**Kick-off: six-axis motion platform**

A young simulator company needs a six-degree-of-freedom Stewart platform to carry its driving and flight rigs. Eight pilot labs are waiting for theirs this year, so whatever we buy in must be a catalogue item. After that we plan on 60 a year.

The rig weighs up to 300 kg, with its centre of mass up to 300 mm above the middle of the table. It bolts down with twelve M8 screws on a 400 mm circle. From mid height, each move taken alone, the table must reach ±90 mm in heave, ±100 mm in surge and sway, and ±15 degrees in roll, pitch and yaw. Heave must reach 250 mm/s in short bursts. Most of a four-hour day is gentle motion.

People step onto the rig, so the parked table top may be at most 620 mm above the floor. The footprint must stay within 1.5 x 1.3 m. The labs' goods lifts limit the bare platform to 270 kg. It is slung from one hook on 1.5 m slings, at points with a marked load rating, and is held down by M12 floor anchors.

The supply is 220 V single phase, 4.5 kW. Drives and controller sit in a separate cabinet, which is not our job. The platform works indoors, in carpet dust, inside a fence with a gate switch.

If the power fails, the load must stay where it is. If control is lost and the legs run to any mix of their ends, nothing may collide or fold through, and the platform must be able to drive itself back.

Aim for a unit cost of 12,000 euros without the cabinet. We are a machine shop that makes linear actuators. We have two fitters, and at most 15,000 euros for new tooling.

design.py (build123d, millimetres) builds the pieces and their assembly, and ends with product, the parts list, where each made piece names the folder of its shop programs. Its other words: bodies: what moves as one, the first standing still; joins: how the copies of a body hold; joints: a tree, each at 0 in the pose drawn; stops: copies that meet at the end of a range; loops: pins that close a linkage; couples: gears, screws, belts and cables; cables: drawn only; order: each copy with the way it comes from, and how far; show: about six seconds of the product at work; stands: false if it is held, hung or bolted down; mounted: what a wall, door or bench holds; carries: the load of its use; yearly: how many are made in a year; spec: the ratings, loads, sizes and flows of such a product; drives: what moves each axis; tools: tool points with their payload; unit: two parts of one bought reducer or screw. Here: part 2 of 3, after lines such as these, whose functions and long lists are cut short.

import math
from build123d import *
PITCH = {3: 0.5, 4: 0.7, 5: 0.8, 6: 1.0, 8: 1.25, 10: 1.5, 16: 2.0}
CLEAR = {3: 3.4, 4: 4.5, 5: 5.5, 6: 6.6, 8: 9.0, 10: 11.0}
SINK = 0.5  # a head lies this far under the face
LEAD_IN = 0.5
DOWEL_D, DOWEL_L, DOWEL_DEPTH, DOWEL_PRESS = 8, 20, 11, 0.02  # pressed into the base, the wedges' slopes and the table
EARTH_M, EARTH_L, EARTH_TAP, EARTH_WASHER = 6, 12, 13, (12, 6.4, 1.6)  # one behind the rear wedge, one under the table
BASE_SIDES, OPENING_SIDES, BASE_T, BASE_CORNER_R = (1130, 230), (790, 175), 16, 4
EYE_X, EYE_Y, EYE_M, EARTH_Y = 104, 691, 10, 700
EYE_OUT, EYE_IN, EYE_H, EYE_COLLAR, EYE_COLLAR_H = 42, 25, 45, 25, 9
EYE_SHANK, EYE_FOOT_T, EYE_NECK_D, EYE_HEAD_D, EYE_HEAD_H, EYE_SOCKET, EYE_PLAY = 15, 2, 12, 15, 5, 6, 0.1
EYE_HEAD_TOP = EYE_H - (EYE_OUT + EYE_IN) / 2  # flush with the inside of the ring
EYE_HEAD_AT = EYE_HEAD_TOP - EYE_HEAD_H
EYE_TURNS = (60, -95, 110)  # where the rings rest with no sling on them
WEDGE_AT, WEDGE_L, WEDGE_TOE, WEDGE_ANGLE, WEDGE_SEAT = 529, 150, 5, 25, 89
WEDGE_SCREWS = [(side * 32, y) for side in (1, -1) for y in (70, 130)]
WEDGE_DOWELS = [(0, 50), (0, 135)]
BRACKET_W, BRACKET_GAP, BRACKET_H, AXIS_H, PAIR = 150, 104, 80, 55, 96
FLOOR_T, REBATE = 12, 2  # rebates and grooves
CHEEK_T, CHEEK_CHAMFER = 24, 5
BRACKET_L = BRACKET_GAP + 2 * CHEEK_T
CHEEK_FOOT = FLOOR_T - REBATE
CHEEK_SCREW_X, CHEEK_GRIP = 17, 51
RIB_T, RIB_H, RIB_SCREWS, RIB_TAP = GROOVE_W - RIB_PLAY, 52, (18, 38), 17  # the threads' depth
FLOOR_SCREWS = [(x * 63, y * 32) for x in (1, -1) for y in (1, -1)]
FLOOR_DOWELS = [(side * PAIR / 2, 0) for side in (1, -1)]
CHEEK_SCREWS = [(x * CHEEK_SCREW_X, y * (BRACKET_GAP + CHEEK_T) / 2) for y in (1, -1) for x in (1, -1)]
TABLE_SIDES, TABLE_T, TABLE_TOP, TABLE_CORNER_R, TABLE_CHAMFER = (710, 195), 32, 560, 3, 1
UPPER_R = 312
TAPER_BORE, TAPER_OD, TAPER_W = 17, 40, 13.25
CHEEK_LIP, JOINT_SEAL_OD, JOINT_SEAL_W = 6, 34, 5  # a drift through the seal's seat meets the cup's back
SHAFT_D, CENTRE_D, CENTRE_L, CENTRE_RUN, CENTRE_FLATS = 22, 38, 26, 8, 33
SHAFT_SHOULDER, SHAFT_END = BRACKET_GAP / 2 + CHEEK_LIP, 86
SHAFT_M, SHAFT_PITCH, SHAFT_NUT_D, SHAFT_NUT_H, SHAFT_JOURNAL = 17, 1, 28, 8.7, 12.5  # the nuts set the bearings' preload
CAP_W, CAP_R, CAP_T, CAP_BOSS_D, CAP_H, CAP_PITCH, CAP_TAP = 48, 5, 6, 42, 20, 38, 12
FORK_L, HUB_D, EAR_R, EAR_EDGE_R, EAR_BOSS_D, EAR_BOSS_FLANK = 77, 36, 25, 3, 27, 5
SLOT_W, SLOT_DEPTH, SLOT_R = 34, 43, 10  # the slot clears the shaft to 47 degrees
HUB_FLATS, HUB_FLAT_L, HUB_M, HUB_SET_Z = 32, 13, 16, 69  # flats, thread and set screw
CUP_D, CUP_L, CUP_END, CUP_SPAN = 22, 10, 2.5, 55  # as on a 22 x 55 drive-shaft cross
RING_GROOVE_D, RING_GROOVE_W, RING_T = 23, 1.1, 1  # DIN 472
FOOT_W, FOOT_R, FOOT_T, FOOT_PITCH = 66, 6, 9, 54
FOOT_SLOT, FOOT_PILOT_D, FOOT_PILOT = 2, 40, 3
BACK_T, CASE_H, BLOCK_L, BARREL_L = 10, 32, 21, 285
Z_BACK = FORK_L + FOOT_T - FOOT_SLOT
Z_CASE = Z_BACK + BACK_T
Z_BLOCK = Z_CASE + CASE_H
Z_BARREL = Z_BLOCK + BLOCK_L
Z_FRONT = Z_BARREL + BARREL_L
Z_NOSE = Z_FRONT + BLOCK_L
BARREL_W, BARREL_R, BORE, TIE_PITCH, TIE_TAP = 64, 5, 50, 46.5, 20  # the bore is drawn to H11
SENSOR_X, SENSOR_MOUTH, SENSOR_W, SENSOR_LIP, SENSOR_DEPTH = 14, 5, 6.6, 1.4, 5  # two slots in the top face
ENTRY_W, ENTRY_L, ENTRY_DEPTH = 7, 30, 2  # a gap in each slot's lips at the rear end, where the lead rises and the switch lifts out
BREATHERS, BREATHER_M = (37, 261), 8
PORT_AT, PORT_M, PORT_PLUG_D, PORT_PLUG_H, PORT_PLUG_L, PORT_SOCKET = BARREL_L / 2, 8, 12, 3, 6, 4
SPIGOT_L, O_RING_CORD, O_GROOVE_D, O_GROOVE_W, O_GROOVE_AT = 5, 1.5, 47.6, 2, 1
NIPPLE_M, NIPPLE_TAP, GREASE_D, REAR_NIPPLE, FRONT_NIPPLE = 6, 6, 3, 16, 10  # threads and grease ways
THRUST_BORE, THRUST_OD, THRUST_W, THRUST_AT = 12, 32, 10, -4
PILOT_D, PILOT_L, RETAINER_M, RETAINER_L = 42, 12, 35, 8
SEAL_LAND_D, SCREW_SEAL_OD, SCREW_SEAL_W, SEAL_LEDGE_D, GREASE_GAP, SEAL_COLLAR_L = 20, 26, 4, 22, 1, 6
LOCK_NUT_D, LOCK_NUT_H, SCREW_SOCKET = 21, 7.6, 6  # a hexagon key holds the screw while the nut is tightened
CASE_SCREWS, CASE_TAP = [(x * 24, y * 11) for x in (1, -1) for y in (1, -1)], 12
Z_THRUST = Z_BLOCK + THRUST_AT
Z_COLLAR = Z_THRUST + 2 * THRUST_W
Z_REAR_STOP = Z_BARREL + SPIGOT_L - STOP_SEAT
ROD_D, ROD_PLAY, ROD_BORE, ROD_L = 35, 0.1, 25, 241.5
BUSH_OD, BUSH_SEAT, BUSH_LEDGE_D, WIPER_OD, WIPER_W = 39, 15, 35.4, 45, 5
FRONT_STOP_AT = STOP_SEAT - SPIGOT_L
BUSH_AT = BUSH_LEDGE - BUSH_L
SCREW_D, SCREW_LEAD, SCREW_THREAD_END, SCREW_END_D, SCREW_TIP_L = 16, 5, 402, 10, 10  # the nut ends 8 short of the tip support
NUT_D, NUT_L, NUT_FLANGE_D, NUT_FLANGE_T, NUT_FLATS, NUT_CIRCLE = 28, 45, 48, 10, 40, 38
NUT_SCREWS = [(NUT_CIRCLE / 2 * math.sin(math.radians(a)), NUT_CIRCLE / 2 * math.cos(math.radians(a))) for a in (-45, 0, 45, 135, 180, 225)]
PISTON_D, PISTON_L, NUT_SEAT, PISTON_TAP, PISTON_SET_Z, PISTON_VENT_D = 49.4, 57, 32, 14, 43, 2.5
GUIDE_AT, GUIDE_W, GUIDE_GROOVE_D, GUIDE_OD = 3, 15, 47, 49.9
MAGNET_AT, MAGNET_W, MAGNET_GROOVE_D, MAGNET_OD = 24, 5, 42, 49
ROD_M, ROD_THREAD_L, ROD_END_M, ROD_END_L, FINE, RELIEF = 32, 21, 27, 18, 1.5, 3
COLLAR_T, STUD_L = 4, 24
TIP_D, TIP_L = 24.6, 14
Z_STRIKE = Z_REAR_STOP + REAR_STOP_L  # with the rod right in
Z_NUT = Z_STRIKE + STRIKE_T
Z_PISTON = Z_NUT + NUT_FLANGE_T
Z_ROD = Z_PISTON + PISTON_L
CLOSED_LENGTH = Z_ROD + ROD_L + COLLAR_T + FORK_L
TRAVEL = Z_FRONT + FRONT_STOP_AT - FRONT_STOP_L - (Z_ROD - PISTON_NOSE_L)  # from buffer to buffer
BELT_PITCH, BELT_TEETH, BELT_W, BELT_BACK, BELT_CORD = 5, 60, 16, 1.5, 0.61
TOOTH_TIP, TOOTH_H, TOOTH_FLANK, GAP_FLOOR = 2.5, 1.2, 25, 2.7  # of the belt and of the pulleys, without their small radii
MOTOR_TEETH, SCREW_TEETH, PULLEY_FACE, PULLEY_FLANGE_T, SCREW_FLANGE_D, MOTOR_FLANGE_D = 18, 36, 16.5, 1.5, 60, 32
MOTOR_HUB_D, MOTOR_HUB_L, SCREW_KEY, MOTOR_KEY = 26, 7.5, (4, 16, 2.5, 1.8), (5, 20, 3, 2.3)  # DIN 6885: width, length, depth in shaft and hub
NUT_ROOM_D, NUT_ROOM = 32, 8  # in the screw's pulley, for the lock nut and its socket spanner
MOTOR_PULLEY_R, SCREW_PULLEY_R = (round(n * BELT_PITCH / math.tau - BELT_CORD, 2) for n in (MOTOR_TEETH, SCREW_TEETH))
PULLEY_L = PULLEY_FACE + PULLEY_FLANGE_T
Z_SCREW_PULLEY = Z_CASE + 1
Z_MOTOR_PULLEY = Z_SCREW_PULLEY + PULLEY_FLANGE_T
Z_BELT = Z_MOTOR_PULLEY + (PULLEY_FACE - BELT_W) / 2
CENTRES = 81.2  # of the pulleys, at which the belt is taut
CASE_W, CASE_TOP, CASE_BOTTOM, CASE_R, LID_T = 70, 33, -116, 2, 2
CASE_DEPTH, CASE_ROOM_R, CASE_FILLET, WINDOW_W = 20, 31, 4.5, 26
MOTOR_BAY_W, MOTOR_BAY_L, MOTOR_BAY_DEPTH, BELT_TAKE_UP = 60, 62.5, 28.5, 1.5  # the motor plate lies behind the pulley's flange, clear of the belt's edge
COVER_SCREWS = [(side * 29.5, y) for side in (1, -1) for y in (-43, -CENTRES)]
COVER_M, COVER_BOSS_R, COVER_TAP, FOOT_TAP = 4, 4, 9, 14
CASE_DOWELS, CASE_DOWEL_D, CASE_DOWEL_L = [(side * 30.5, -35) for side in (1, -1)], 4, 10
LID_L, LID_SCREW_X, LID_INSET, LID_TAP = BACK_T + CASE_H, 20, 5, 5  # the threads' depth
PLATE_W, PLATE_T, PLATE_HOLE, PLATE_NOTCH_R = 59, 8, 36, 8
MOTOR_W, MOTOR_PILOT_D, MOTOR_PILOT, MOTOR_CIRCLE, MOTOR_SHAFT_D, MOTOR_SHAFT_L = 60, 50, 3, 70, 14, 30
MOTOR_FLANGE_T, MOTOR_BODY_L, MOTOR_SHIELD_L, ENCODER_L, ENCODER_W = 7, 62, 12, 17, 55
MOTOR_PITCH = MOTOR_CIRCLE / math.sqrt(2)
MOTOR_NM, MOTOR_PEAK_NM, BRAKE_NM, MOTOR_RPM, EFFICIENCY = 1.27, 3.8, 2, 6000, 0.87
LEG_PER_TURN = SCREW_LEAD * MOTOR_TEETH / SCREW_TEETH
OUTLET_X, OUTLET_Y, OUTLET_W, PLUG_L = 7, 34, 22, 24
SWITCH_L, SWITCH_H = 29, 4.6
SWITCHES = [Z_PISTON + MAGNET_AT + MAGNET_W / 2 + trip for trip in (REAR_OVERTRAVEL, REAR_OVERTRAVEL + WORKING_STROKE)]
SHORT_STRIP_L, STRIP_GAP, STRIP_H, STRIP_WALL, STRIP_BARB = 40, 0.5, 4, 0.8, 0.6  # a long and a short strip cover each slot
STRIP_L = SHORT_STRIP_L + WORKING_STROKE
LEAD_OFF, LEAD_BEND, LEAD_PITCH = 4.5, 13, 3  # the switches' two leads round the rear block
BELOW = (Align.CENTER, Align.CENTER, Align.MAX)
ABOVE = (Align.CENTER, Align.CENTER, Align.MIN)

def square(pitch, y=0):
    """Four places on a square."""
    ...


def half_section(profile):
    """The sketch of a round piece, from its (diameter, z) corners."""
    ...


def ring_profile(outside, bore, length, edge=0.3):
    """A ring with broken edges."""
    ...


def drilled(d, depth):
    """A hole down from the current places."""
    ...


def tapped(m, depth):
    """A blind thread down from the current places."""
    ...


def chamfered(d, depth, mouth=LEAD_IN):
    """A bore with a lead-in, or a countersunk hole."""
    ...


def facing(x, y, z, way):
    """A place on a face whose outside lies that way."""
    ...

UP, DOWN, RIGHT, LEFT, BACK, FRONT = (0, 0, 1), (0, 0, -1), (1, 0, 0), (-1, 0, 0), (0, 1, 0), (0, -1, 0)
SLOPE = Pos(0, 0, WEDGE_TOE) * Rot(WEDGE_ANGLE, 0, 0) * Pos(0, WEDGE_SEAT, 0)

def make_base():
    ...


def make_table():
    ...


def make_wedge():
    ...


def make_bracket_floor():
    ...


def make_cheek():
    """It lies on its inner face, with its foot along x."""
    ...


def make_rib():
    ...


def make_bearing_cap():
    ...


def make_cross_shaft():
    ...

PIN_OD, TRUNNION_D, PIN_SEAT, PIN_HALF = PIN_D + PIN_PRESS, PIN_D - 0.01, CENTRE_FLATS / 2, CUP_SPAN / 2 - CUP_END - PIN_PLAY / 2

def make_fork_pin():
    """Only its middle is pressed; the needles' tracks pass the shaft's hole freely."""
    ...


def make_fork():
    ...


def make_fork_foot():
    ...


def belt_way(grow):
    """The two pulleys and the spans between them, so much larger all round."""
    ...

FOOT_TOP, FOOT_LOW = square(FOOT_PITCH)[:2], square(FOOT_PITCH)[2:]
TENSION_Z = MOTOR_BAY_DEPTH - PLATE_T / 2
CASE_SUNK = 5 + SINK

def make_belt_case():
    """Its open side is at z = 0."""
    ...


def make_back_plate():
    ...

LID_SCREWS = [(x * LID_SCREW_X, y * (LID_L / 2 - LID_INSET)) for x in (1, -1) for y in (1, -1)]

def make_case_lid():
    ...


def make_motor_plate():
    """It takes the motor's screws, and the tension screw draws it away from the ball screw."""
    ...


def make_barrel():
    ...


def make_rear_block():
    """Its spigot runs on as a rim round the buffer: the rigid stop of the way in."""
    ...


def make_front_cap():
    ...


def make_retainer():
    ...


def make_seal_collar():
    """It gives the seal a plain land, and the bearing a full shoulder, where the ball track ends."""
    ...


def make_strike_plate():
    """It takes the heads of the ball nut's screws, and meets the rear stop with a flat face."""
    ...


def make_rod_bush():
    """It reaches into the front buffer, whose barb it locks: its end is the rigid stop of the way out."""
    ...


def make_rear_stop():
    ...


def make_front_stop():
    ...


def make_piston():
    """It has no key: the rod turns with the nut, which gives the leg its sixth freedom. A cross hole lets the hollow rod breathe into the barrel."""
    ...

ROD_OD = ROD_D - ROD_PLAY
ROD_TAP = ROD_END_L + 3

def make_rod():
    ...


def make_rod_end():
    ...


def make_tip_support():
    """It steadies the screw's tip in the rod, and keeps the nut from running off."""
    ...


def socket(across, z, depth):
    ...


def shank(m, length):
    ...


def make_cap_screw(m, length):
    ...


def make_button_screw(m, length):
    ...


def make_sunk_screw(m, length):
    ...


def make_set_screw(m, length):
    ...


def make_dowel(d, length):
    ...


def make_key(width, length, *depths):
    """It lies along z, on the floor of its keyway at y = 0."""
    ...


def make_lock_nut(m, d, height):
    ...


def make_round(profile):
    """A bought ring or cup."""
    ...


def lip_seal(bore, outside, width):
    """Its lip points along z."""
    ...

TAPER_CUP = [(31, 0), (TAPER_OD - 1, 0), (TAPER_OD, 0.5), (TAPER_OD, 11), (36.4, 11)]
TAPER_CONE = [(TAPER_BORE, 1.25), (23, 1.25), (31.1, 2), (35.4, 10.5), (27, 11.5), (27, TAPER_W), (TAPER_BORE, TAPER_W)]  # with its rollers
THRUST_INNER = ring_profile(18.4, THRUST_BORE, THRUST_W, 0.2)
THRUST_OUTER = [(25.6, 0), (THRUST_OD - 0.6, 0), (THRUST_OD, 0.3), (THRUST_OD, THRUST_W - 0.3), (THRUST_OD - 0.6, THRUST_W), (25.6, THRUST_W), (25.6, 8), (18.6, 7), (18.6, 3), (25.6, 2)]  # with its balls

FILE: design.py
NEEDLE_CUP = [(0, 0), (CUP_D, 0), (CUP_D, 0.5 - CUP_L), (CUP_D - 1, -CUP_L), (TRUNNION_D + 0.04, -CUP_L), (TRUNNION_D + 0.04, -CUP_END), (0, -CUP_END)]  # with its needles


def make_split_ring(outside, bore, width, gap):
    with BuildPart() as ring:
        with BuildSketch():
            Circle(outside / 2)
            Circle(bore / 2, mode=Mode.SUBTRACT)
            Rectangle(gap, outside, align=(Align.CENTER, Align.MAX), mode=Mode.SUBTRACT)
        extrude(amount=width)
    return ring.part


def make_o_ring():
    with BuildPart() as ring:
        Torus((BORE - O_RING_CORD) / 2, O_RING_CORD / 2)
    return ring.part


def make_lifting_eye():
    with BuildPart() as eye:
        revolve(half_section([(0, EYE_COLLAR_H), (EYE_COLLAR - 6, EYE_COLLAR_H), (EYE_COLLAR, EYE_COLLAR_H / 2), (EYE_COLLAR, EYE_FOOT_T), (0, EYE_FOOT_T)]), Axis.Z)
        with Locations((0, 0, EYE_H - EYE_OUT / 2)):
            Torus((EYE_OUT + EYE_IN) / 4, (EYE_OUT - EYE_IN) / 4, rotation=(90, 0, 0))
        with Locations((0, 0, EYE_HEAD_AT - EYE_PLAY)):
            drilled(EYE_NECK_D, EYE_HEAD_AT)
            Cylinder(EYE_HEAD_D / 2 + EYE_PLAY, EYE_IN / 2, align=ABOVE, mode=Mode.SUBTRACT)
    return eye.part


def make_eye_bolt():
    """The fixed part of a lifting point: the ring is captive between its foot and its head."""
    neck = EYE_NECK_D - EYE_PLAY
    with BuildPart() as bolt:
        revolve(half_section([(0, EYE_HEAD_TOP), (EYE_HEAD_D, EYE_HEAD_TOP), (EYE_HEAD_D, EYE_HEAD_AT), (neck, EYE_HEAD_AT), (neck, EYE_FOOT_T),
                              (EYE_COLLAR, EYE_FOOT_T), (EYE_COLLAR, 0), (EYE_M, 0), *shank(EYE_M, EYE_SHANK)]), Axis.Z)
        socket(EYE_SOCKET, EYE_HEAD_TOP, EYE_HEAD_H)
    return bolt.part


def make_fitting(m, length, across, height, bore):
    """A breather or a flush grease nipple: a hexagon with a domed middle."""
    with BuildPart() as fitting:
        with BuildSketch():
            RegularPolygon(across / 2, 6, major_radius=False)
        extrude(amount=0.6 * height)
        revolve(half_section([(0, height), (0.5 * across, height), (0.8 * across, 0.6 * height), (m, 0), *shank(m, length)[:2], (bore, -length), (bore, 0), (0, 0)]), Axis.Z)
    return fitting.part


def make_port_plug():
    """Its collar keeps it out of the piston's way."""
    with BuildPart() as plug:
        revolve(half_section([(0, PORT_PLUG_H), (PORT_PLUG_D - 1, PORT_PLUG_H), (PORT_PLUG_D, PORT_PLUG_H - LEAD_IN), (PORT_PLUG_D, 0), (PORT_M, 0), *shank(PORT_M, PORT_PLUG_L)]), Axis.Z)
        socket(PORT_SOCKET, PORT_PLUG_H, PORT_SOCKET)
    return plug.part


Z_LOCK_NUT = Z_SCREW_PULLEY + NUT_ROOM
Z_PULLEY_SEAT = Z_LOCK_NUT + 2
Z_SCREW_KEY, Z_MOTOR_KEY = Z_PULLEY_SEAT + SCREW_KEY[1] / 2, Z_MOTOR_PULLEY + 11.5


def make_ball_screw():
    """It comes with its ends machined, and is drawn where it lies in the leg."""
    d, seat, shoulder, tip = SCREW_END_D - 0.02, THRUST_BORE - 0.02, Z_COLLAR + SEAL_COLLAR_L, SCREW_THREAD_END + SCREW_TIP_L
    with BuildPart() as screw:
        revolve(half_section([(0, Z_SCREW_PULLEY), (THRUST_BORE - 1, Z_SCREW_PULLEY), (THRUST_BORE, Z_SCREW_PULLEY + LEAD_IN), (THRUST_BORE, Z_PULLEY_SEAT - LEAD_IN), (seat, Z_PULLEY_SEAT - LEAD_IN),
                              (seat, Z_THRUST), (THRUST_BORE, Z_THRUST), (THRUST_BORE, shoulder),
                              (SCREW_D, shoulder), (SCREW_D, SCREW_THREAD_END), (d, SCREW_THREAD_END), (d, tip - LEAD_IN), (d - 1, tip), (0, tip)]), Axis.Z)
        socket(SCREW_SOCKET, Z_SCREW_PULLEY + SCREW_SOCKET, SCREW_SOCKET)
        with Locations((0, THRUST_BORE / 2 - SCREW_KEY[2], Z_SCREW_KEY)):
            add(make_key(*SCREW_KEY), mode=Mode.SUBTRACT)
        with Locations((0, 0, tip)):
            tapped(5, SCREW_TIP_L)
    return screw.part


def make_ball_nut():
    with BuildPart() as nut:
        revolve(half_section([(SCREW_D + 0.1, 0), (NUT_FLANGE_D, 0), (NUT_FLANGE_D, NUT_FLANGE_T), (NUT_D - 0.03, NUT_FLANGE_T), (NUT_D - 0.03, NUT_L - LEAD_IN), (NUT_D - 1, NUT_L), (SCREW_D + 0.1, NUT_L)]), Axis.Z)
        Box(NUT_FLATS, 2 * NUT_FLANGE_D, 2 * NUT_L, mode=Mode.INTERSECT)
        with Locations(*[(x, y, NUT_FLANGE_T) for x, y in NUT_SCREWS]):
            drilled(CLEAR[5], NUT_FLANGE_T)
    return nut.part


def tooth(tip):
    """A belt's tooth or a pulley's gap, from its tip at x = 0 out into the belt's back."""
    height = TOOTH_H + BELT_CORD
    root = tip + 2 * height * math.tan(math.radians(TOOTH_FLANK))
    return [(0, tip / 2), (0, -tip / 2), (height, -root / 2), (height, root / 2)]


def pulley_section(teeth, tip_r):
    with BuildSketch() as section:
        Circle(tip_r)
        with PolarLocations(tip_r - TOOTH_H, teeth):
            Polygon(*tooth(GAP_FLOOR), align=None, mode=Mode.SUBTRACT)
    return section.sketch


def keyed_bore(d, key, length):
    """A pulley's bore, with its lead-in and its keyway toward x."""
    with Locations((0, 0, length)):
        chamfered(d, length, 0.3)
    Box(d / 2 + key[3], key[0], length, align=(Align.MIN, Align.CENTER, Align.MIN), mode=Mode.SUBTRACT)


SCREW_PULLEY_L = Z_THRUST - Z_SCREW_PULLEY


def make_screw_pulley():
    """Its flange is at z = 0; its hub runs in the retainer's seal and bears on the bearing's inner ring."""
    with BuildPart() as pulley:
        Cylinder(SEAL_LAND_D / 2, SCREW_PULLEY_L, align=ABOVE)
        chamfer(pulley.edges().group_by(Axis.Z)[-1], 1)
        Cylinder(SCREW_FLANGE_D / 2, PULLEY_FLANGE_T, align=ABOVE)
        extrude(pulley_section(SCREW_TEETH, SCREW_PULLEY_R), PULLEY_L, dir=UP)
        keyed_bore(THRUST_BORE, SCREW_KEY, SCREW_PULLEY_L)
        with Locations(facing(0, 0, 0, DOWN)):
            chamfered(NUT_ROOM_D, NUT_ROOM)
    return pulley.part


MOTOR_PULLEY_L = PULLEY_L + MOTOR_HUB_L
MOTOR_SET_Z = PULLEY_L + MOTOR_HUB_L / 2


def make_motor_pulley():
    """Its flange is on the motor's side."""
    with BuildPart() as pulley:
        extrude(pulley_section(MOTOR_TEETH, MOTOR_PULLEY_R), PULLEY_FACE, dir=UP)
        with Locations((0, 0, PULLEY_FACE)):
            Cylinder(MOTOR_FLANGE_D / 2, PULLEY_FLANGE_T, align=ABOVE)
            Cylinder(MOTOR_HUB_D / 2, PULLEY_FLANGE_T + MOTOR_HUB_L, align=ABOVE)
        keyed_bore(MOTOR_SHAFT_D, MOTOR_KEY, MOTOR_PULLEY_L)
        with Locations(facing(0, -MOTOR_HUB_D / 2, MOTOR_SET_Z, FRONT)):
            drilled(4, MOTOR_HUB_D / 2)
    return pulley.part


def make_belt():
    cord = belt_way(BELT_CORD).wire()
    start = cord.param_at_point((0, SCREW_PULLEY_R + BELT_CORD, 0))
    outward = -90 if (cord % start).X < 0 else 90
    teeth = [Plane(cord @ t, x_dir=(cord % t).rotate(Axis.Z, outward), z_dir=UP).location * Pos(-BELT_CORD - TOOTH_H, 0) for t in ((start + k / BELT_TEETH) % 1 for k in range(BELT_TEETH))]
    with BuildPart() as belt:
        with BuildSketch():
            add(belt_way(BELT_BACK))
            add(belt_way(0), mode=Mode.SUBTRACT)
            with Locations(*teeth):
                Polygon(*tooth(TOOTH_TIP), align=None)
        extrude(amount=BELT_W, dir=UP)
    return belt.part


def motor_section(width):
    """The motor's square, its corners scooped out for the flange screws."""
    with BuildSketch() as section:
        Rectangle(width, width)
        with Locations(*square(MOTOR_PITCH + 9)):
            RectangleRounded(20, 20, 5.5, mode=Mode.SUBTRACT)
    return section.sketch


def rotor_profile(gap):
    return [(0, MOTOR_BODY_L - 2 + gap), (15 + gap, MOTOR_BODY_L - 2 + gap), (15 + gap, MOTOR_BODY_L - 10 + gap), (30 + 6 * gap, MOTOR_BODY_L - 10 + gap), (30 + 6 * gap, 12 - gap), (15 + gap, 12 - gap), (15 + gap, -4)]


def make_motor_stator():
    with BuildPart() as stator:
        with BuildSketch():
            RectangleRounded(MOTOR_W, MOTOR_W, 5)
        extrude(amount=MOTOR_FLANGE_T)
        extrude(motor_section(MOTOR_W), MOTOR_BODY_L)
        Cylinder(MOTOR_PILOT_D / 2, MOTOR_PILOT, align=BELOW)
        with Locations(*[(x, y, MOTOR_FLANGE_T) for x, y in square(MOTOR_PITCH)]):
            drilled(CLEAR[5], MOTOR_FLANGE_T)
        revolve(half_section([*rotor_profile(0.1), (0, -4)]), Axis.Z, mode=Mode.SUBTRACT)
    return stator.part


def make_motor_end():
    """The brake's housing, the encoder's cover and the outlet of the leads."""
    with BuildPart() as end:
        with BuildSketch() as cover:
            Rectangle(ENCODER_W, ENCODER_W)
            chamfer(cover.vertices(), 14)
        extrude(amount=MOTOR_SHIELD_L + ENCODER_L)
        chamfer(end.edges().group_by(Axis.Z)[-1], 2.5)
        extrude(motor_section(MOTOR_W), MOTOR_SHIELD_L)
        with Locations((0, OUTLET_Y - 1, 0)):
            Box(OUTLET_W, 10, 2 * MOTOR_SHIELD_L, align=ABOVE)
    return end.part


def make_motor_rotor():
    d = MOTOR_SHAFT_D - 0.02
    with BuildPart() as rotor:
        revolve(half_section([*rotor_profile(0), (d, -4), (d, LEAD_IN - MOTOR_SHAFT_L), (d - 1, -MOTOR_SHAFT_L), (0, -MOTOR_SHAFT_L)]), Axis.Z)
        with Locations((0, MOTOR_SHAFT_D / 2 - MOTOR_KEY[2], Z_MOTOR_KEY - Z_BLOCK)):
            add(make_key(*MOTOR_KEY), mode=Mode.SUBTRACT)
    return rotor.part


def make_limit_switch():
    """It lies along x with its face at z = 0; its set screw bears on the slot's floor and draws it up under the lips."""
    with BuildPart() as switch:
        Box(SWITCH_L, SENSOR_MOUTH - 0.2, SWITCH_H, align=BELOW)
        with Locations((0, 0, -SENSOR_LIP)):
            Box(SWITCH_L, SENSOR_W - 0.2, SWITCH_H - SENSOR_LIP, align=BELOW)
        drilled(3, SWITCH_H)
    return switch.part


def make_slot_strip(length):
    """It lies along x with its face at z = 0; its barbs snap under the slot's lips, and the lead runs between its legs."""
    neck, barb, hook = SENSOR_MOUTH / 2 - 0.1, SENSOR_MOUTH / 2 + STRIP_BARB, -SENSOR_LIP - 0.05
    half = [(neck, 0), (neck, hook), (barb, hook), (barb, hook - 1), (neck - 0.2, -STRIP_H), (neck - STRIP_WALL, -STRIP_H), (neck - STRIP_WALL, -STRIP_WALL)]
    with BuildPart() as strip:
        with BuildSketch(Plane.YZ):
            Polygon(*half[::-1], *[(-y, z) for y, z in half], align=None)
        extrude(amount=length)
    return strip.part


def make_plug(columns, rows):
    """A keyed plug with its pins at 4.2 mm, and a latch; its lead enters at z = 0."""
    with BuildPart() as plug:
        Box(4.2 * columns + 1.4, 4.2 * rows + 1.4, 0.6 * PLUG_L, align=ABOVE)
        with GridLocations(4.2, 4.2, columns, rows):
            Box(3.6, 3.6, PLUG_L, align=ABOVE)
        with Locations((0, 2.1 * rows + 1.7, 0.3 * PLUG_L)):
            Box(3.4, 2, 0.55 * PLUG_L, align=ABOVE)
    return plug.part


# Where everything lies. Joints 0 to 5 are the legs' lower ones, 6 to 11 their upper ones.

def at(place, x=0, y=0, z=0):
    return (place * Pos(x, y, z)).position


def way(place, direction):
    return at(place, *direction) - place.position


STATIONS = [Rot(0, 0, 120 * k) for k in range(3)]
WEDGES = [station * Pos(0, WEDGE_AT, BASE_T) for station in STATIONS]
EYES = [station * Pos(-EYE_X, EYE_Y, BASE_T) * Rot(0, 0, turn) for station, turn in zip(STATIONS, EYE_TURNS)]
TABLE = Pos(0, 0, TABLE_TOP - TABLE_T)
BRACKETS = [wedge * SLOPE for wedge in WEDGES] + [TABLE * Rot(0, 0, 60) * station * Pos(0, UPPER_R, 0) * Rot(0, 180, 0) for station in STATIONS]
HOME = [k for k in range(3) for _ in (1, -1)] + [3 + (k - (side > 0)) % 3 for k in range(3) for side in (1, -1)]  # each joint's bracket
SEATS = [BRACKETS[b] * Pos((1, -1)[j % 2] * PAIR / 2, 0, AXIS_H) for j, b in enumerate(HOME)]
ALONG = [(SEATS[(j + 6) % 12].position - SEATS[j].position).normalized() for j in range(12)]
PIN_WAYS = [way(seat, BACK).cross(along).normalized() for seat, along in zip(SEATS, ALONG)]
CROSSES = [Plane(seat.position, x_dir=pin, z_dir=way(seat, BACK)).location for seat, pin in zip(SEATS, PIN_WAYS)]
FORKS = [Plane(seat.position, x_dir=pin, z_dir=along).location for seat, pin, along in zip(SEATS, PIN_WAYS, ALONG)]
LEGS = FORKS[:6]
RODS = [fork * Rot(0, 180, 0) * Pos(0, 0, -CLOSED_LENGTH) for fork in FORKS[6:]]
MOTORS = [leg * Pos(0, -CENTRES, Z_BLOCK) for leg in LEGS]
LEG_LENGTH = (SEATS[6].position - SEATS[0].position).length
EXTENDED = LEG_LENGTH - CLOSED_LENGTH

SIDES = [Rot(0, 0, 0), Rot(0, 0, 180)]  # of a bracket or a joint: the outer, then the inner
CHEEKS = [side * Plane((0, BRACKET_GAP / 2, CHEEK_FOOT), x_dir=LEFT, z_dir=BACK).location for side in SIDES]
ENDS = [side * Rot(-90, 0, 0) for side in SIDES]  # z along a cross shaft, outward
EARS = [side * Rot(0, 90, 0) for side in SIDES]  # z along a fork's pin, outward
LID = Plane((0, CASE_TOP, Z_BACK + LID_L / 2), x_dir=RIGHT, z_dir=BACK).location
SWITCH_PLACES = [Plane((side * SENSOR_X, BARREL_W / 2, z), x_dir=UP, z_dir=BACK).location for side, z in zip((1, -1), SWITCHES)]
STRIP_PLACES, SHORT_STRIP_PLACES = ([switch * Rot(0, 0, turn) * Pos(SWITCH_L / 2 + STRIP_GAP, 0) for switch, turn in zip(SWITCH_PLACES, turns)] for turns in ((0, 180), (180, 0)))
EARTHS = [facing(0, EARTH_Y, BASE_T, UP), facing(0, 0, TABLE_TOP - TABLE_T, DOWN)]
FLIP = Rot(180, 0, 0)

# The loose ends of each leg's power, encoder and switch leads: where the plug lies in the leg, and the way that it points
HANGING = [(-26, -112, 250, (-0.2, -1, 0.1)), (-8, -116, 262, (-0.1, -0.9, 0.4)), (-26, -112, 266, (-0.2, -0.9, 0.4))]
RAISED = [(-18, -76, 282, (-0.1, -0.5, 0.9)), (0, -92, 278, (0.1, -0.7, 0.7)), (-2, -76, 298, (0, -0.8, 0.6))]
PLUGS = [[leg * facing(*ends[k]) for leg, ends in zip(LEGS, (RAISED, HANGING, HANGING, HANGING, RAISED, HANGING))] for k in range(3)]


def copies(piece, frames, places=(Pos(),)):
    """A copy at each of the places, in each of the frames."""
    return [frame * place * piece for frame in frames for place in places]


def on(points, z, turn=Pos()):
    return [Pos(x, y, z) * turn for x, y in points]


def along(frames, z):
    return [frame * Pos(0, 0, z) for frame in frames]


if __name__ == "__main__":
    assembly = Compound(children=[
        Pos() * make_base(),  # Base-1
        TABLE * make_table(),  # Table-1
        *copies(make_lifting_eye(), EYES),  # Lifting eye
        *copies(make_eye_bolt(), EYES),  # Eye bolt
        *copies(make_round(ring_profile(*EARTH_WASHER, 0.1)), EARTHS),  # Earth washer
        *copies(make_cap_screw(EARTH_M, EARTH_L), along(EARTHS, EARTH_WASHER[2])),  # Earth screw
        *copies(make_wedge(), WEDGES),  # Wedge
        *copies(make_sunk_screw(10, 30), WEDGES, on(WEDGE_SCREWS, SINK - BASE_T, FLIP)),  # Wedge screw
        *copies(make_dowel(DOWEL_D, DOWEL_L), WEDGES, on(WEDGE_DOWELS, -DOWEL_L / 2)),  # Wedge dowel
        *copies(make_bracket_floor(), BRACKETS),  # Bracket floor

        *copies(make_cap_screw(8, 25), BRACKETS, on(FLOOR_SCREWS, FLOOR_T)),  # Floor screw
        *copies(make_dowel(DOWEL_D, DOWEL_L), BRACKETS, on(FLOOR_DOWELS, -DOWEL_L / 2)),  # Floor dowel
        *copies(make_cheek(), BRACKETS, CHEEKS),  # Cheek
        *copies(make_cap_screw(8, 60), BRACKETS, on(CHEEK_SCREWS, CHEEK_FOOT + CHEEK_GRIP)),  # Cheek screw
        *copies(make_rib(), along(BRACKETS, CHEEK_FOOT)),  # Rib
        *copies(make_cap_screw(6, 30), BRACKETS, [cheek * Pos(0, y, CHEEK_T - 6 - SINK) for cheek in CHEEKS for y in RIB_SCREWS]),  # Rib screw
        *copies(make_round(lip_seal(SHAFT_D, JOINT_SEAL_OD, JOINT_SEAL_W)), SEATS, along(ENDS, BRACKET_GAP / 2)),  # Joint seal
        *copies(make_round(TAPER_CUP), SEATS, along(ENDS, SHAFT_SHOULDER)),  # Taper bearing cup
        *copies(make_round(TAPER_CONE), SEATS, along(ENDS, SHAFT_SHOULDER)),  # Taper bearing cone
        *copies(make_lock_nut(SHAFT_M, SHAFT_NUT_D, SHAFT_NUT_H), SEATS, along(ENDS, SHAFT_SHOULDER + TAPER_W)),  # Shaft nut
        *copies(make_bearing_cap(), SEATS, along(ENDS, BRACKET_L / 2)),  # Bearing cap
        *copies(make_cap_screw(5, 16), SEATS, [end * place for end in ENDS for place in on(square(CAP_PITCH), BRACKET_L / 2 + CAP_T)]),  # Cap screw
        *copies(make_cross_shaft(), CROSSES),  # Cross shaft
        *copies(make_fork_pin(), CROSSES, EARS[:1]),  # Fork pin
        *copies(make_fork(), FORKS),  # Fork
        *copies(make_round(NEEDLE_CUP), FORKS, along(EARS, CUP_SPAN / 2)),  # Needle cup
        *copies(make_split_ring(RING_GROOVE_D, CUP_D - 3.6, RING_T, 5), FORKS, along(EARS, CUP_SPAN / 2)),  # Snap ring
        *copies(make_set_screw(5, 8), FORKS, [facing(0, -HUB_FLATS / 2, HUB_SET_Z, FRONT)]),  # Hub set screw
        *copies(make_fork_foot(), along(LEGS, Z_BACK)),  # Fork foot
        *copies(make_sunk_screw(HUB_M, 35), along(LEGS, Z_BACK + FOOT_PILOT)),  # Hub screw
        *copies(make_cap_screw(6, 30), LEGS, on(FOOT_TOP, Z_BACK - FOOT_T, FLIP)),  # Long foot screw
        *copies(make_cap_screw(6, 18), LEGS, on(FOOT_LOW, Z_BACK - FOOT_T, FLIP)),  # Short foot screw
        *copies(make_back_plate(), along(LEGS, Z_BACK)),  # Back plate
        *copies(make_cap_screw(COVER_M, 12), LEGS, on(COVER_SCREWS, Z_BACK + COVER_M + SINK, FLIP)),  # Cover screw
        *copies(make_dowel(CASE_DOWEL_D, CASE_DOWEL_L), LEGS, on(CASE_DOWELS, Z_CASE - CASE_DOWEL_L / 2)),  # Case dowel
        *copies(make_belt_case(), along(LEGS, Z_CASE)),  # Belt case
        *copies(make_cap_screw(5, 16), LEGS, on(CASE_SCREWS, Z_CASE + CASE_DEPTH + CASE_SUNK, FLIP)),  # Case screw
        *copies(make_case_lid(), LEGS, [LID]),  # Case lid
        *copies(make_button_screw(3, 6), LEGS, [LID * place for place in on(LID_SCREWS, LID_T)]),  # Lid screw
        *copies(make_motor_stator(), MOTORS),  # Motor stator
        *copies(make_motor_end(), along(MOTORS, MOTOR_BODY_L)),  # Motor end
        *copies(make_motor_rotor(), MOTORS),  # Motor rotor
        *copies(make_cap_screw(5, 20), MOTORS, on(square(MOTOR_PITCH), MOTOR_FLANGE_T)),  # Motor screw
        *copies(make_motor_plate(), along(MOTORS, MOTOR_BAY_DEPTH - PLATE_T - CASE_H)),  # Motor plate
        *copies(make_button_screw(4, 12), LEGS, [facing(0, CASE_BOTTOM, Z_CASE + TENSION_Z, FRONT)]),  # Tension screw
        *copies(make_motor_pulley(), along(MOTORS, Z_MOTOR_PULLEY - Z_BLOCK), [Rot(0, 0, 90)]),  # Motor pulley
        *copies(make_key(*MOTOR_KEY), LEGS, [Pos(0, MOTOR_SHAFT_D / 2 - MOTOR_KEY[2] - CENTRES, Z_MOTOR_KEY)]),  # Motor key
        *copies(make_set_screw(4, 6), LEGS, [facing(MOTOR_SHAFT_D / 2 + 6, -CENTRES, Z_MOTOR_PULLEY + MOTOR_SET_Z, RIGHT)]),  # Motor set screw
        *copies(make_belt(), along(LEGS, Z_BELT)),  # Belt
        *copies(make_screw_pulley(), along(LEGS, Z_SCREW_PULLEY), [Rot(0, 0, 90)]),  # Screw pulley
        *copies(make_key(*SCREW_KEY), LEGS, [Pos(0, THRUST_BORE / 2 - SCREW_KEY[2], Z_SCREW_KEY)]),  # Screw key
        *copies(make_ball_screw(), LEGS),  # Ball screw
        *copies(make_lock_nut(THRUST_BORE, LOCK_NUT_D, LOCK_NUT_H), along(LEGS, Z_LOCK_NUT), [FLIP]),  # Lock nut
        *copies(make_round(THRUST_INNER), along(LEGS, Z_THRUST), [Pos(), Pos(0, 0, THRUST_W)]),  # Thrust bearing inner
        *copies(make_round(THRUST_OUTER), along(LEGS, Z_THRUST), [Pos(), Pos(0, 0, THRUST_W)]),  # Thrust bearing outer
        *copies(make_retainer(), along(LEGS, Z_THRUST - RETAINER_L)),  # Retainer
        *copies(make_round(lip_seal(SEAL_LAND_D, SCREW_SEAL_OD, SCREW_SEAL_W)), LEGS, [Pos(0, 0, Z_THRUST - GREASE_GAP - SCREW_SEAL_W), Pos(0, 0, Z_COLLAR + GREASE_GAP)]),  # Screw seal
        *copies(make_seal_collar(), along(LEGS, Z_COLLAR)),  # Seal collar
        *copies(make_rear_block(), along(LEGS, Z_BLOCK)),  # Rear block
        *copies(make_rear_stop(), along(LEGS, Z_REAR_STOP)),  # Rear stop
        *copies(make_barrel(), along(LEGS, Z_BARREL)),  # Barrel
        *copies(make_cap_screw(8, 30), LEGS, on(square(TIE_PITCH), Z_BLOCK + 8 + SINK, FLIP) + on(square(TIE_PITCH), Z_NOSE - 8 - SINK)),  # Barrel screw
        *copies(make_o_ring(), LEGS, [Pos(0, 0, z + side * (O_GROOVE_AT + O_GROOVE_W / 2)) for z, side in ((Z_BARREL, 1), (Z_FRONT, -1))]),  # O-ring
        *copies(make_fitting(BREATHER_M, 6, 10, 5.5, 4), LEGS, [facing(0, BARREL_W / 2, Z_BARREL + z, BACK) for z in BREATHERS]),  # Breather
        *copies(make_fitting(NIPPLE_M, 4, 7, 3, 2.5), LEGS, [facing(0, BARREL_W / 2, z, BACK) for z in (Z_BLOCK + REAR_NIPPLE, Z_FRONT + FRONT_NIPPLE)]),  # Grease nipple
        *copies(make_port_plug(), LEGS, [facing(0, -BARREL_W / 2, Z_BARREL + PORT_AT, FRONT)]),  # Port plug
        *copies(make_limit_switch(), LEGS, SWITCH_PLACES),  # Limit switch
        *copies(make_set_screw(3, SENSOR_DEPTH), LEGS, SWITCH_PLACES),  # Switch screw
        *copies(make_slot_strip(STRIP_L), LEGS, STRIP_PLACES),  # Slot strip
        *copies(make_slot_strip(SHORT_STRIP_L), LEGS, SHORT_STRIP_PLACES),  # Short slot strip
        *copies(make_front_cap(), along(LEGS, Z_FRONT)),  # Front cap
        *copies(make_rod_bush(), along(LEGS, Z_FRONT + BUSH_AT)),  # Rod bush
        *copies(make_front_stop(), along(LEGS, Z_FRONT + FRONT_STOP_AT), [FLIP]),  # Front stop
        *copies(make_round(lip_seal(ROD_OD, WIPER_OD, WIPER_W)), along(LEGS, Z_NOSE - WIPER_W)),  # Rod wiper
        *copies(make_tip_support(), along(LEGS, SCREW_THREAD_END)),  # Tip support
        *copies(make_cap_screw(5, 12), along(LEGS, SCREW_THREAD_END + TIP_L)),  # Tip screw
        *copies(make_ball_nut(), along(RODS, Z_NUT)),  # Ball nut
        *copies(make_strike_plate(), along(RODS, Z_STRIKE)),  # Strike plate
        *copies(make_cap_screw(5, 25), RODS, on(NUT_SCREWS, Z_STRIKE + 5 + SINK, FLIP)),  # Nut screw
        *copies(make_piston(), along(RODS, Z_PISTON)),  # Piston
        *copies(make_split_ring(GUIDE_OD, GUIDE_GROOVE_D, GUIDE_W - 0.2, 2), along(RODS, Z_PISTON + GUIDE_AT + 0.1)),  # Guide strip
        *copies(make_split_ring(MAGNET_OD, MAGNET_GROOVE_D, MAGNET_W - 0.2, 1), along(RODS, Z_PISTON + MAGNET_AT + 0.1)),  # Magnet ring
        *copies(make_set_screw(5, 8), RODS, [facing(0, ROD_M / 2 + 8, Z_PISTON + PISTON_SET_Z, BACK)]),  # Piston set screw
        *copies(make_rod(), along(RODS, Z_ROD)),  # Rod
        *copies(make_rod_end(), along(RODS, Z_ROD + ROD_L)),  # Rod end
        *copies(make_plug(3, 2), PLUGS[0]),  # Power plug
        *copies(make_plug(3, 3), PLUGS[1]),  # Encoder plug
        *copies(make_plug(2, 2), PLUGS[2]),  # Switch plug
    ])


def names(piece, n, each=1):
    """The copies of a piece that belong to bracket, joint or leg n."""
    return [f"{piece}-{n * each + k + 1}" for k in range(each)]


def one(piece, n):
    return f"{piece}-{n + 1}"


def those(n, counts):
    return [name for piece, each in counts.items() for name in names(piece, n, each)]


def put(what, frame=None, direction=UP, travel=20):
    step = {"put": [what] if isinstance(what, str) else what}
    return step | {"from": list(way(frame, direction)), "travel": travel} if frame else step


def group(name, *steps):
    return {"group": name, "steps": list(steps)}


def thread(male, d, pitch, start, end):
    return {"male": male, "d": d, "pitch": pitch, "from": [0, 0, start], "to": [0, 0, end]}


def made(name, material, finish, *threads):
    return {name: {"folder": name.lower().replace(" ", "_"), "material": material, "finish": finish} | ({"threads": list(threads)} if threads else {})}


def bought(name, what, finish, material=None, grams=None, *threads, **more):
    return {name: {"bought": what, "finish": finish} | {key: value for key, value in (("material", material), ("grams", grams), ("threads", list(threads))) if value} | more}


def joint_steps(j):
    """A fork with its cross shaft, built on the bench."""
    fork, cups, rings = FORKS[j], names("Needle cup", j, 2), names("Snap ring", j, 2)
    steps = [put(one("Cross shaft", j)), put(one("Fork", j), fork, UP, 50), put(one("Fork pin", j), fork, RIGHT, 60)]
    for cup, ring, side in zip(cups, rings, (RIGHT, LEFT)):
        steps += [put(cup, fork, side), put(ring, fork, side, 8)]
    if j < 6:
        steps += [put(one("Fork foot", j), fork), put(one("Hub screw", j), fork, UP, 40), put(one("Hub set screw", j), fork, FRONT, 12)]
    return group(f"joint {j + 1}", *steps)


def switch_step(i, k):
    """A switch drops in at the gap in its slot's lips, and slides to its place."""
    return put(one("Limit switch", 2 * i + k)) | {"path": [list(way(LEGS[i], UP) * (Z_BARREL + ENTRY_L / 2 - SWITCHES[k])), list(way(LEGS[i], BACK) * 8)]}


def foot_screw_step(i, piece, side):
    """The foot's screws come in from the side, behind the fork's shoulder; the key reaches them past its ears."""
    return put(names(piece, i, 2)) | {"path": [list(way(LEGS[i], DOWN) * 31), list(way(LEGS[i], side) * 20)]}


def leg_steps(i):
    """A whole leg with its lower joint, built on the bench."""
    leg, rod, n = LEGS[i], RODS[i], i + 1
    o_rings, nipples, seals, barrel_screws = names("O-ring", i, 2), names("Grease nipple", i, 2), names("Screw seal", i, 2), names("Barrel screw", i, 8)
    thrust = list(zip(names("Thrust bearing inner", i, 2), names("Thrust bearing outer", i, 2)))
    return [
        joint_steps(i),
        group(f"rear block {n}", put(one("Rear block", i)), put(seals[1], leg, DOWN, 40), put(one("Rear stop", i), leg, UP, 25), put(o_rings[0], leg, UP, 25), put(nipples[0], leg, BACK, 10)),
        group(f"retainer {n}", put(one("Retainer", i)), put(seals[0], leg, UP, 10)),
        group(f"front cap {n}", put(one("Front cap", i)), put(o_rings[1], leg, DOWN), put(one("Front stop", i), leg, DOWN), put(one("Rod bush", i), leg, DOWN, 45), put(one("Rod wiper", i), leg), put(nipples[1], leg, BACK, 10)),
        group(f"motor {n}", put([one("Motor stator", i), one("Motor end", i), one("Motor rotor", i)]), put(one("Motor key", i), leg, BACK, 10), put(one("Motor pulley", i), leg, DOWN, 30), put(one("Motor set screw", i), leg, RIGHT, 10)),
        group(f"leg {n}",
              put([one("Ball screw", i), one("Ball nut", i)]), put(one("Piston", i), rod, UP, 235), put(one("Strike plate", i), rod, DOWN, 90), put(names("Nut screw", i, 6), rod, DOWN, 30),
              put(one("Guide strip", i)) | {"in_place": "opened"}, put(one("Magnet ring", i)) | {"in_place": "opened"},
              put(one("Tip support", i), leg), put(one("Tip screw", i), leg), put(one("Rod", i), rod, UP, 205), put(one("Piston set screw", i), rod, BACK, 12),
              put(one("Seal collar", i), leg, DOWN, 60), put(f"@rear block {n}", leg, DOWN, 85), put(list(thrust[1]), leg, DOWN, 50), put(list(thrust[0]), leg, DOWN, 40),
              put(one("Screw key", i)) | {"path": [list(way(leg, BACK) * 4), list(way(leg, DOWN) * 30)]}, put(f"@retainer {n}", leg, DOWN, 30),
              put(one("Barrel", i), leg, UP, 350), put(barrel_screws[:4], leg, DOWN, 42), put(f"@front cap {n}", leg, UP, 90), put(barrel_screws[4:], leg, UP, 42), put(one("Rod end", i), rod, UP, 25),
              put(names("Breather", i, 2), leg, BACK, 10), put(one("Port plug", i), leg, FRONT, 10), switch_step(i, 0), switch_step(i, 1), put(names("Switch screw", i, 2), leg, BACK, 8),
              put(one("Belt case", i), leg, DOWN, 35), put(names("Case screw", i, 4), leg, DOWN, 45), put(one("Motor plate", i), leg, DOWN, 30), put(one("Tension screw", i), leg, FRONT, 15),
              put(f"@motor {n}", leg, UP, 35), put(names("Motor screw", i, 4), leg, UP, 25), put(one("Belt", i), leg, DOWN, 22), put(one("Screw pulley", i), leg, DOWN, 30), put(one("Lock nut", i), leg, DOWN, 12),
              put(names("Case dowel", i, 2), leg, DOWN, 10), put(one("Back plate", i), leg, DOWN), put(names("Cover screw", i, 4), leg, DOWN, 25), put(one("Case lid", i), leg, BACK, 10), put(names("Lid screw", i, 4), leg, BACK, 10),
              put(f"@joint {n}", leg, DOWN, 10), foot_screw_step(i, "Long foot screw", BACK), foot_screw_step(i, "Short foot screw", FRONT)),
    ]


def joints_of(b):
    return [j for j in range(12) if HOME[j] == b]


def at_side(piece, b, side, each=1):
    """The copies on the outer (0) or the inner (1) cheek of a bracket."""
    return [name for j in joints_of(b) for name in names(piece, 2 * j + side, each)]


def cheek_group(b, side):
    """A loose cheek takes its bearing cups and seals under the bench press."""
    out, inward = (BACK, FRONT)[side], (FRONT, BACK)[side]
    return group(f"cheek {2 * b + side + 1}", put(one("Cheek", 2 * b + side)), put(at_side("Taper bearing cup", b, side), BRACKETS[b], out), put(at_side("Joint seal", b, side), BRACKETS[b], inward, 10))


def cheek_steps(b, side):
    """A cheek slides along the floor onto the rib, and is screwed to both."""
    k, out = 2 * b + side, (BACK, FRONT)[side]
    return [put(f"@cheek {k + 1}", BRACKETS[b], out, 36), put(names("Rib screw", k, 2), BRACKETS[b], out, 40), put(names("Cheek screw", k, 2), BRACKETS[b], UP, 82)]


def bearing_steps(b):
    """The cones slide onto the shafts, and are preloaded once the bracket is screwed tight."""
    return [put(at_side(piece, b, side, each), BRACKETS[b], out, travel) for side, out in enumerate((BACK, FRONT))
            for piece, each, travel in (("Taper bearing cone", 1, 32), ("Shaft nut", 1, 20), ("Bearing cap", 1, 20), ("Cap screw", 4, 20))]


def floor_steps(b):
    return [put(names("Floor dowel", b, 2), BRACKETS[b], UP, 15), put(one("Bracket floor", b), BRACKETS[b]), put(names("Floor screw", b, 4), BRACKETS[b], UP, 30), put(one("Rib", b), BRACKETS[b], UP, 10)]


def earth_steps(k):
    return [put(one(piece, k), EARTHS[k]) for piece in ("Earth washer", "Earth screw")]


def upper_joint_step(j):
    """A joint slides into the inner cheek with its fork raised clear of the floor's screws, and is then swung down."""
    return put(f"@joint {j + 1}", SEATS[j], BACK, 36) | {"turn": {"at": list(SEATS[j].position), "axis": list(way(SEATS[j], BACK)), "angle": (-30, 30)[j % 2]}}


def table_steps():
    """The table lies face down on the bench: each bracket is built on it, and the legs are screwed into the forks."""
    steps = [put("Table-1"), *earth_steps(1)]
    for b in range(3, 6):
        steps += [*floor_steps(b), *cheek_steps(b, 1), *map(upper_joint_step, joints_of(b)), *cheek_steps(b, 0), *bearing_steps(b)]
    for i in range(6):
        steps += [put(f"@leg {i + 1}", RODS[i], DOWN, 28), put(one("Hub set screw", i + 6), FORKS[i + 6], FRONT, 12)]
    return group("table", *steps)


def assembly_order():
    """The base lies on trestles for the wedges' screws. The table, with its legs, hangs from a hoist until the lower brackets are closed."""
    steps = [put("Base-1"), *[put([one("Eye bolt", k), one("Lifting eye", k)], EYES[k]) for k in range(3)], *earth_steps(0)]
    for b in range(3):
        steps += [put(names("Wedge dowel", b, 2), Pos()), put(one("Wedge", b), Pos()), put(names("Wedge screw", b, 4), Pos(), DOWN, 35), *floor_steps(b)]
    steps += [cheek_group(b, side) for b in range(6) for side in (0, 1)] + [step for i in range(6) for step in (*leg_steps(i), joint_steps(i + 6))]
    steps += [table_steps(), put("@table", Pos(), UP, 100)]
    for b in range(3):
        steps += [*cheek_steps(b, 1), *cheek_steps(b, 0), *bearing_steps(b)]
    steps += [put(those(i, STRIPS), LEGS[i], BACK, 6) for i in range(6)]  # once the switches are set
    return steps + [put(one(plug, i), places[i], UP, 10) for plug, places in zip(PLUG_NAMES, PLUGS) for i in range(6)]


def leg_bodies(i):
    fork = {"Fork": 1, "Needle cup": 2, "Snap ring": 2, "Hub set screw": 1}
    cross = {"Cross shaft": 1, "Fork pin": 1, "Taper bearing cone": 2, "Shaft nut": 2}
    cylinder = {"Fork foot": 1, "Hub screw": 1, "Long foot screw": 2, "Short foot screw": 2, "Back plate": 1, "Cover screw": 4, "Case dowel": 2, "Belt case": 1, "Case screw": 4, "Case lid": 1, "Lid screw": 4,
                "Motor stator": 1, "Motor end": 1, "Motor screw": 4, "Motor plate": 1, "Tension screw": 1, "Belt": 1, "Thrust bearing outer": 2, "Retainer": 1, "Screw seal": 2, "Rear block": 1, "Rear stop": 1,
                "Barrel": 1, "Barrel screw": 8, "O-ring": 2, "Breather": 2, "Grease nipple": 2, "Port plug": 1, "Limit switch": 2, "Switch screw": 2, "Front cap": 1, "Rod bush": 1, "Front stop": 1, "Rod wiper": 1} | STRIPS | dict.fromkeys(PLUG_NAMES, 1)
    return {f"lower cross {i + 1}": those(i, cross), f"cylinder {i + 1}": those(i, fork | cylinder),
            f"rotor {i + 1}": those(i, {"Motor rotor": 1, "Motor pulley": 1, "Motor key": 1, "Motor set screw": 1}),
            f"screw {i + 1}": those(i, {"Ball screw": 1, "Screw pulley": 1, "Screw key": 1, "Seal collar": 1, "Lock nut": 1, "Thrust bearing inner": 2, "Tip support": 1, "Tip screw": 1}),
            f"rod {i + 1}": those(i, {"Ball nut": 1, "Strike plate": 1, "Nut screw": 6, "Piston": 1, "Guide strip": 1, "Magnet ring": 1, "Piston set screw": 1, "Rod": 1, "Rod end": 1}) + those(i + 6, fork),
            f"upper cross {i + 1}": those(i + 6, cross)}


def hinge(name, parent, child, frame, direction, swing=None):
    return {"name": name, "type": "hinge", "on": parent, "moves": child, "at": list(frame.position), "axis": list(way(frame, direction))} | ({"range": swing} if swing else {})


def leg_joints(i):
    n = i + 1
    return [hinge(f"lower roll {n}", "base", f"lower cross {n}", SEATS[i], BACK, LOWER_ROLL), hinge(f"lower tilt {n}", f"lower cross {n}", f"cylinder {n}", LEGS[i], RIGHT, LOWER_TILT),
            hinge(f"leg {n}", f"cylinder {n}", f"rod {n}", LEGS[i] * Pos(0, 0, Z_FRONT), UP) | {"type": "turn-slide", "range": {"slide": STROKE, "turn": [-180, 180]}},
            hinge(f"upper tilt {n}", f"rod {n}", f"upper cross {n}", FORKS[i + 6], RIGHT, UPPER_TILT),
            hinge(f"screw {n}", f"cylinder {n}", f"screw {n}", LEGS[i] * Pos(0, 0, Z_BLOCK), UP), hinge(f"motor {n}", f"cylinder {n}", f"rotor {n}", MOTORS[i], UP)]


def leg_joins(i):
    seals = [[seal, one(seat, i), "press"] for seal, seat in zip(names("Screw seal", i, 2), ("Retainer", "Rear block"))]
    pairs = [("Rod bush", "Front cap", "press"), ("Rod wiper", "Front cap", "press"),
             ("Rear stop", "Rear block", "snap"), ("Front stop", "Front cap", "snap")]
    strips = [[strip, one("Barrel", i), "snap"] for strip in those(i, STRIPS)]
    return seals + strips + [[one(a, i), one(b, i), how] for a, b, how in pairs] + [[dowel, one("Belt case", i), "press"] for dowel in names("Case dowel", i, 2)]


def joint_joins(j):
    return [[one("Fork pin", j), one("Cross shaft", j), "press"]] + [
        join for side in (0, 1) for join in ([one("Needle cup", 2 * j + side), one("Fork", j), "press"], [one("Snap ring", 2 * j + side), one("Fork", j), "snap"],
                                             [one("Joint seal", 2 * j + side), one("Cheek", 2 * HOME[j] + side), "press"], [one("Taper bearing cup", 2 * j + side), one("Cheek", 2 * HOME[j] + side), "press"])]


def leg_cables(i):
    """The motor's two leads and the switches' leads, each to its plug."""
    body, leg = f"cylinder {i + 1}", LEGS[i]
    outlet_y, outlet_z = OUTLET_Y - CENTRES, Z_BLOCK + MOTOR_BODY_L + 2 * MOTOR_SHIELD_L

    def point(frame, x=0, y=0, z=0, direction=UP):
        return [body, list(at(frame, x, y, z)), list(way(frame, direction))]

    def switch_lead(k, slot_x):
        """Back along its slot, over the rear block, down the side that faces the next leg, and forward under the barrel."""
        inner = 1 if way(leg, RIGHT).dot(SEATS[6 + (i ^ 1)].position - leg.position) > 0 else -1
        slot_y, beyond, inward = BARREL_W / 2 - SENSOR_DEPTH / 2, slot_x * inner < 0, (inner, 0, 0)
        off, z = BARREL_W / 2 + LEAD_OFF, Z_BLOCK + LEAD_PITCH * (2 - beyond)
        rise_x, under = math.copysign(off - 2 * LEAD_BEND, slot_x), -off - LEAD_PITCH * beyond
        over = [(rise_x + inner * LEAD_BEND, off, z, inward)] if beyond else []
        way_round = [(slot_x, slot_y, SWITCHES[k] - SWITCH_L / 2, DOWN), (slot_x, slot_y, Z_BARREL + 1.5 * LEAD_BEND, DOWN), (rise_x, off, z + LEAD_BEND, DOWN), *over,
                     (inner * (off - LEAD_BEND), off, z, inward), (inner * off, off - LEAD_BEND, z, FRONT), (inner * off, under + LEAD_BEND, z, FRONT),
                     (inner * off, under, z + LEAD_BEND, UP), (inner * (off - LEAD_BEND), under, outlet_z + LEAD_BEND, UP)]
        return {"d": 2.5, "finish": "light grey plastic", "through": [*[point(leg, *place) for place in way_round], point(PLUGS[2][i], math.copysign(2.1, slot_x))]}

    return [{"d": 6, "finish": "black rubber", "through": [point(leg, -OUTLET_X, outlet_y, outlet_z), point(PLUGS[0][i])]},
            {"d": 5, "finish": "grey plastic", "through": [point(leg, OUTLET_X, outlet_y, outlet_z), point(PLUGS[1][i])]},
            switch_lead(0, SENSOR_X), switch_lead(1, -SENSOR_X)]


def pose(x=0, y=0, z=0, roll=0, pitch=0, yaw=0, seconds=0.7):
    """The six leg lengths that carry the table so far from its middle height."""
    centre = Pos(0, 0, SEATS[6].position.Z)
    moved = Pos(x, y, MID_HEIGHT + z) * centre * Rot(roll, pitch, yaw) * centre.inverse()
    return {"move": {f"leg {i + 1}.slide": round(((moved * SEATS[i + 6]).position - SEATS[i].position).length - LEG_LENGTH, 2) for i in range(6)}, "seconds": seconds}


PLUG_NAMES = ("Power plug", "Encoder plug", "Switch plug")
STRIPS = {"Slot strip": 2, "Short slot strip": 2}
STROKE = [round(end - EXTENDED, 2) for end in (0, TRAVEL)]  # as drawn, the platform is parked at its rear stops
MID_HEIGHT, HEAVE, TILT = 117, 101, 18
LOWER_ROLL, LOWER_TILT, UPPER_TILT, UPPER_ROLL = [-30, 30], [-60, 20], [-42, 38], [-40, 55]  # each tilt is 40 either way from square
THRUST, PEAK_THRUST = (round(math.tau * torque * EFFICIENCY / LEG_PER_TURN * 1000, -1) for torque in (MOTOR_NM, MOTOR_PEAK_NM))
PAYLOAD_KG = 300
YELLOW, BLACK_STEEL, BLACK_ALUMINIUM = "#e09a14 paint", "blackened steel", "#1c1d20 paint"
STEEL, C45, CAST_STEEL, ALUMINIUM, ACETAL, POLYURETHANE = "mild steel S235", "steel C45", "cast steel", "aluminium 6061-T6", "acetal (POM)", "TPU"
MOTOR = f"AC servo motor 60 mm frame 220 V {MOTOR_NM} N m, 750 W short-time at 6000 rpm and 400 W steady at 3000 rpm, with 24 V brake of {BRAKE_NM} N m and 17-bit absolute encoder"
BALL_SCREW = "ball screw 16 x 5 with machined ends and flanged four-circuit nut SFNU 1605-4 without wipers, 30 kN static"
TAPER_BEARING, THRUST_BEARING = "taper roller bearing 30203, 17 x 40 x 13.25", "angular contact ball bearing for screw drives BSA 201, 12 x 32 x 10, 21 kN static axial"
LIFTING_POINT = f"swivel lifting eye bolt M{EYE_M} x {EYE_SHANK} to EN 1677-1, forged alloy steel, WLL 400 kg in any direction"
SILVER_PLASTIC = "#c4c7ca plastic"
STANDARD = {"Wedge screw": "ISO10642 M10x30", "Floor screw": "ISO4762 M8x25", "Cheek screw": "ISO4762 M8x60", "Cap screw": "ISO4762 M5x16", "Hub set screw": "ISO4026 M5x8", "Long foot screw": "ISO4762 M6x30",
            "Short foot screw": "ISO4762 M6x18", "Cover screw": "ISO4762 M4x12", "Case screw": "ISO4762 M5x16", "Motor screw": "ISO4762 M5x20", "Tension screw": "ISO7380 M4x12", "Motor set screw": "ISO4026 M4x6",
            "Barrel screw": "ISO4762 M8x30", "Tip screw": "ISO4762 M5x12", "Nut screw": "ISO4762 M5x25", "Piston set screw": "ISO4026 M5x8"}

BRIGHT = {"Wedge dowel": "ISO2338 8x20", "Floor dowel": "ISO2338 8x20", "Case dowel": "ISO2338 4x10", "Rib screw": "ISO4762 M6x30", "Lid screw": "ISO7380 M3x6",
          "Earth screw": "ISO4762 M6x12", "Earth washer": "ISO7089 M6"}

product = {
    "name": "6-DOF Stewart motion platform",
    "yearly": 60,
    "pieces": {
        **made("Base", STEEL, "#66727b paint"), **made("Table", ALUMINIUM, "#bfc6c5 paint"),
        **made("Wedge", STEEL, YELLOW), **made("Bracket floor", STEEL, YELLOW), **made("Cheek", STEEL, YELLOW), **made("Rib", STEEL, YELLOW),
        **made("Bearing cap", C45, BLACK_STEEL), **made("Cross shaft", "alloy steel 42CrMo4", BLACK_STEEL), **made("Fork pin", "bearing steel 100Cr6", "steel"),
        **made("Fork", CAST_STEEL, BLACK_STEEL, thread(False, HUB_M, PITCH[HUB_M], FORK_L, SLOT_DEPTH)), **made("Fork foot", C45, BLACK_STEEL),
        **made("Back plate", ALUMINIUM, BLACK_ALUMINIUM), **made("Belt case", ALUMINIUM, BLACK_ALUMINIUM), **made("Case lid", "aluminium 5052-H32", BLACK_ALUMINIUM),
        **made("Motor plate", STEEL, "zinc steel"), **made("Seal collar", C45, BLACK_STEEL), **made("Strike plate", ALUMINIUM, "aluminium"),
        **made("Rear block", ALUMINIUM, BLACK_ALUMINIUM, thread(False, RETAINER_M, 1, -PILOT_L, THRUST_AT - 2.5)), **made("Retainer", C45, BLACK_STEEL, thread(True, RETAINER_M, 1, 0, RETAINER_L)),
        **made("Barrel", "aluminium 6063-T6", "aluminium"), **made("Front cap", ALUMINIUM, BLACK_ALUMINIUM), **made("Rod bush", "phosphor bronze", "bronze"),
        **made("Rear stop", POLYURETHANE, "#c8923c plastic"), **made("Front stop", POLYURETHANE, "#c8923c plastic"), **made("Tip support", ACETAL, "white plastic"),
        **made("Piston", ALUMINIUM, "aluminium", thread(False, ROD_M, FINE, PISTON_L, NUT_SEAT + RELIEF)),
        **made("Rod", C45, "chrome", thread(True, ROD_M, FINE, -ROD_THREAD_L, -RELIEF), thread(False, ROD_END_M, FINE, ROD_L, ROD_L - ROD_TAP)),
        **made("Rod end", C45, "zinc steel", thread(True, ROD_END_M, FINE, -ROD_END_L, -RELIEF), thread(True, HUB_M, PITCH[HUB_M], COLLAR_T + STUD_L, COLLAR_T + 4)),
        **{name: {"bought": what, "finish": BLACK_STEEL} for name, what in STANDARD.items()}, **{name: {"bought": what} for name, what in BRIGHT.items()},
        "Switch screw": {"bought": "ISO4026 M3x5", "finish": "zinc steel"},
        "O-ring": {"bought": "ORING 47x1.5", "material": "rubber NBR"},
        **bought("Hub screw", "countersunk socket screw ISO 10642 M16 x 35, 10.9", BLACK_STEEL, "steel", 62, thread(True, HUB_M, PITCH[HUB_M], -9, -35)),
        **bought("Lifting eye", LIFTING_POINT, "zinc steel", "steel", 60), **bought("Eye bolt", LIFTING_POINT, "zinc steel", "steel", 30, thread(True, EYE_M, PITCH[EYE_M], 0, -EYE_SHANK)),
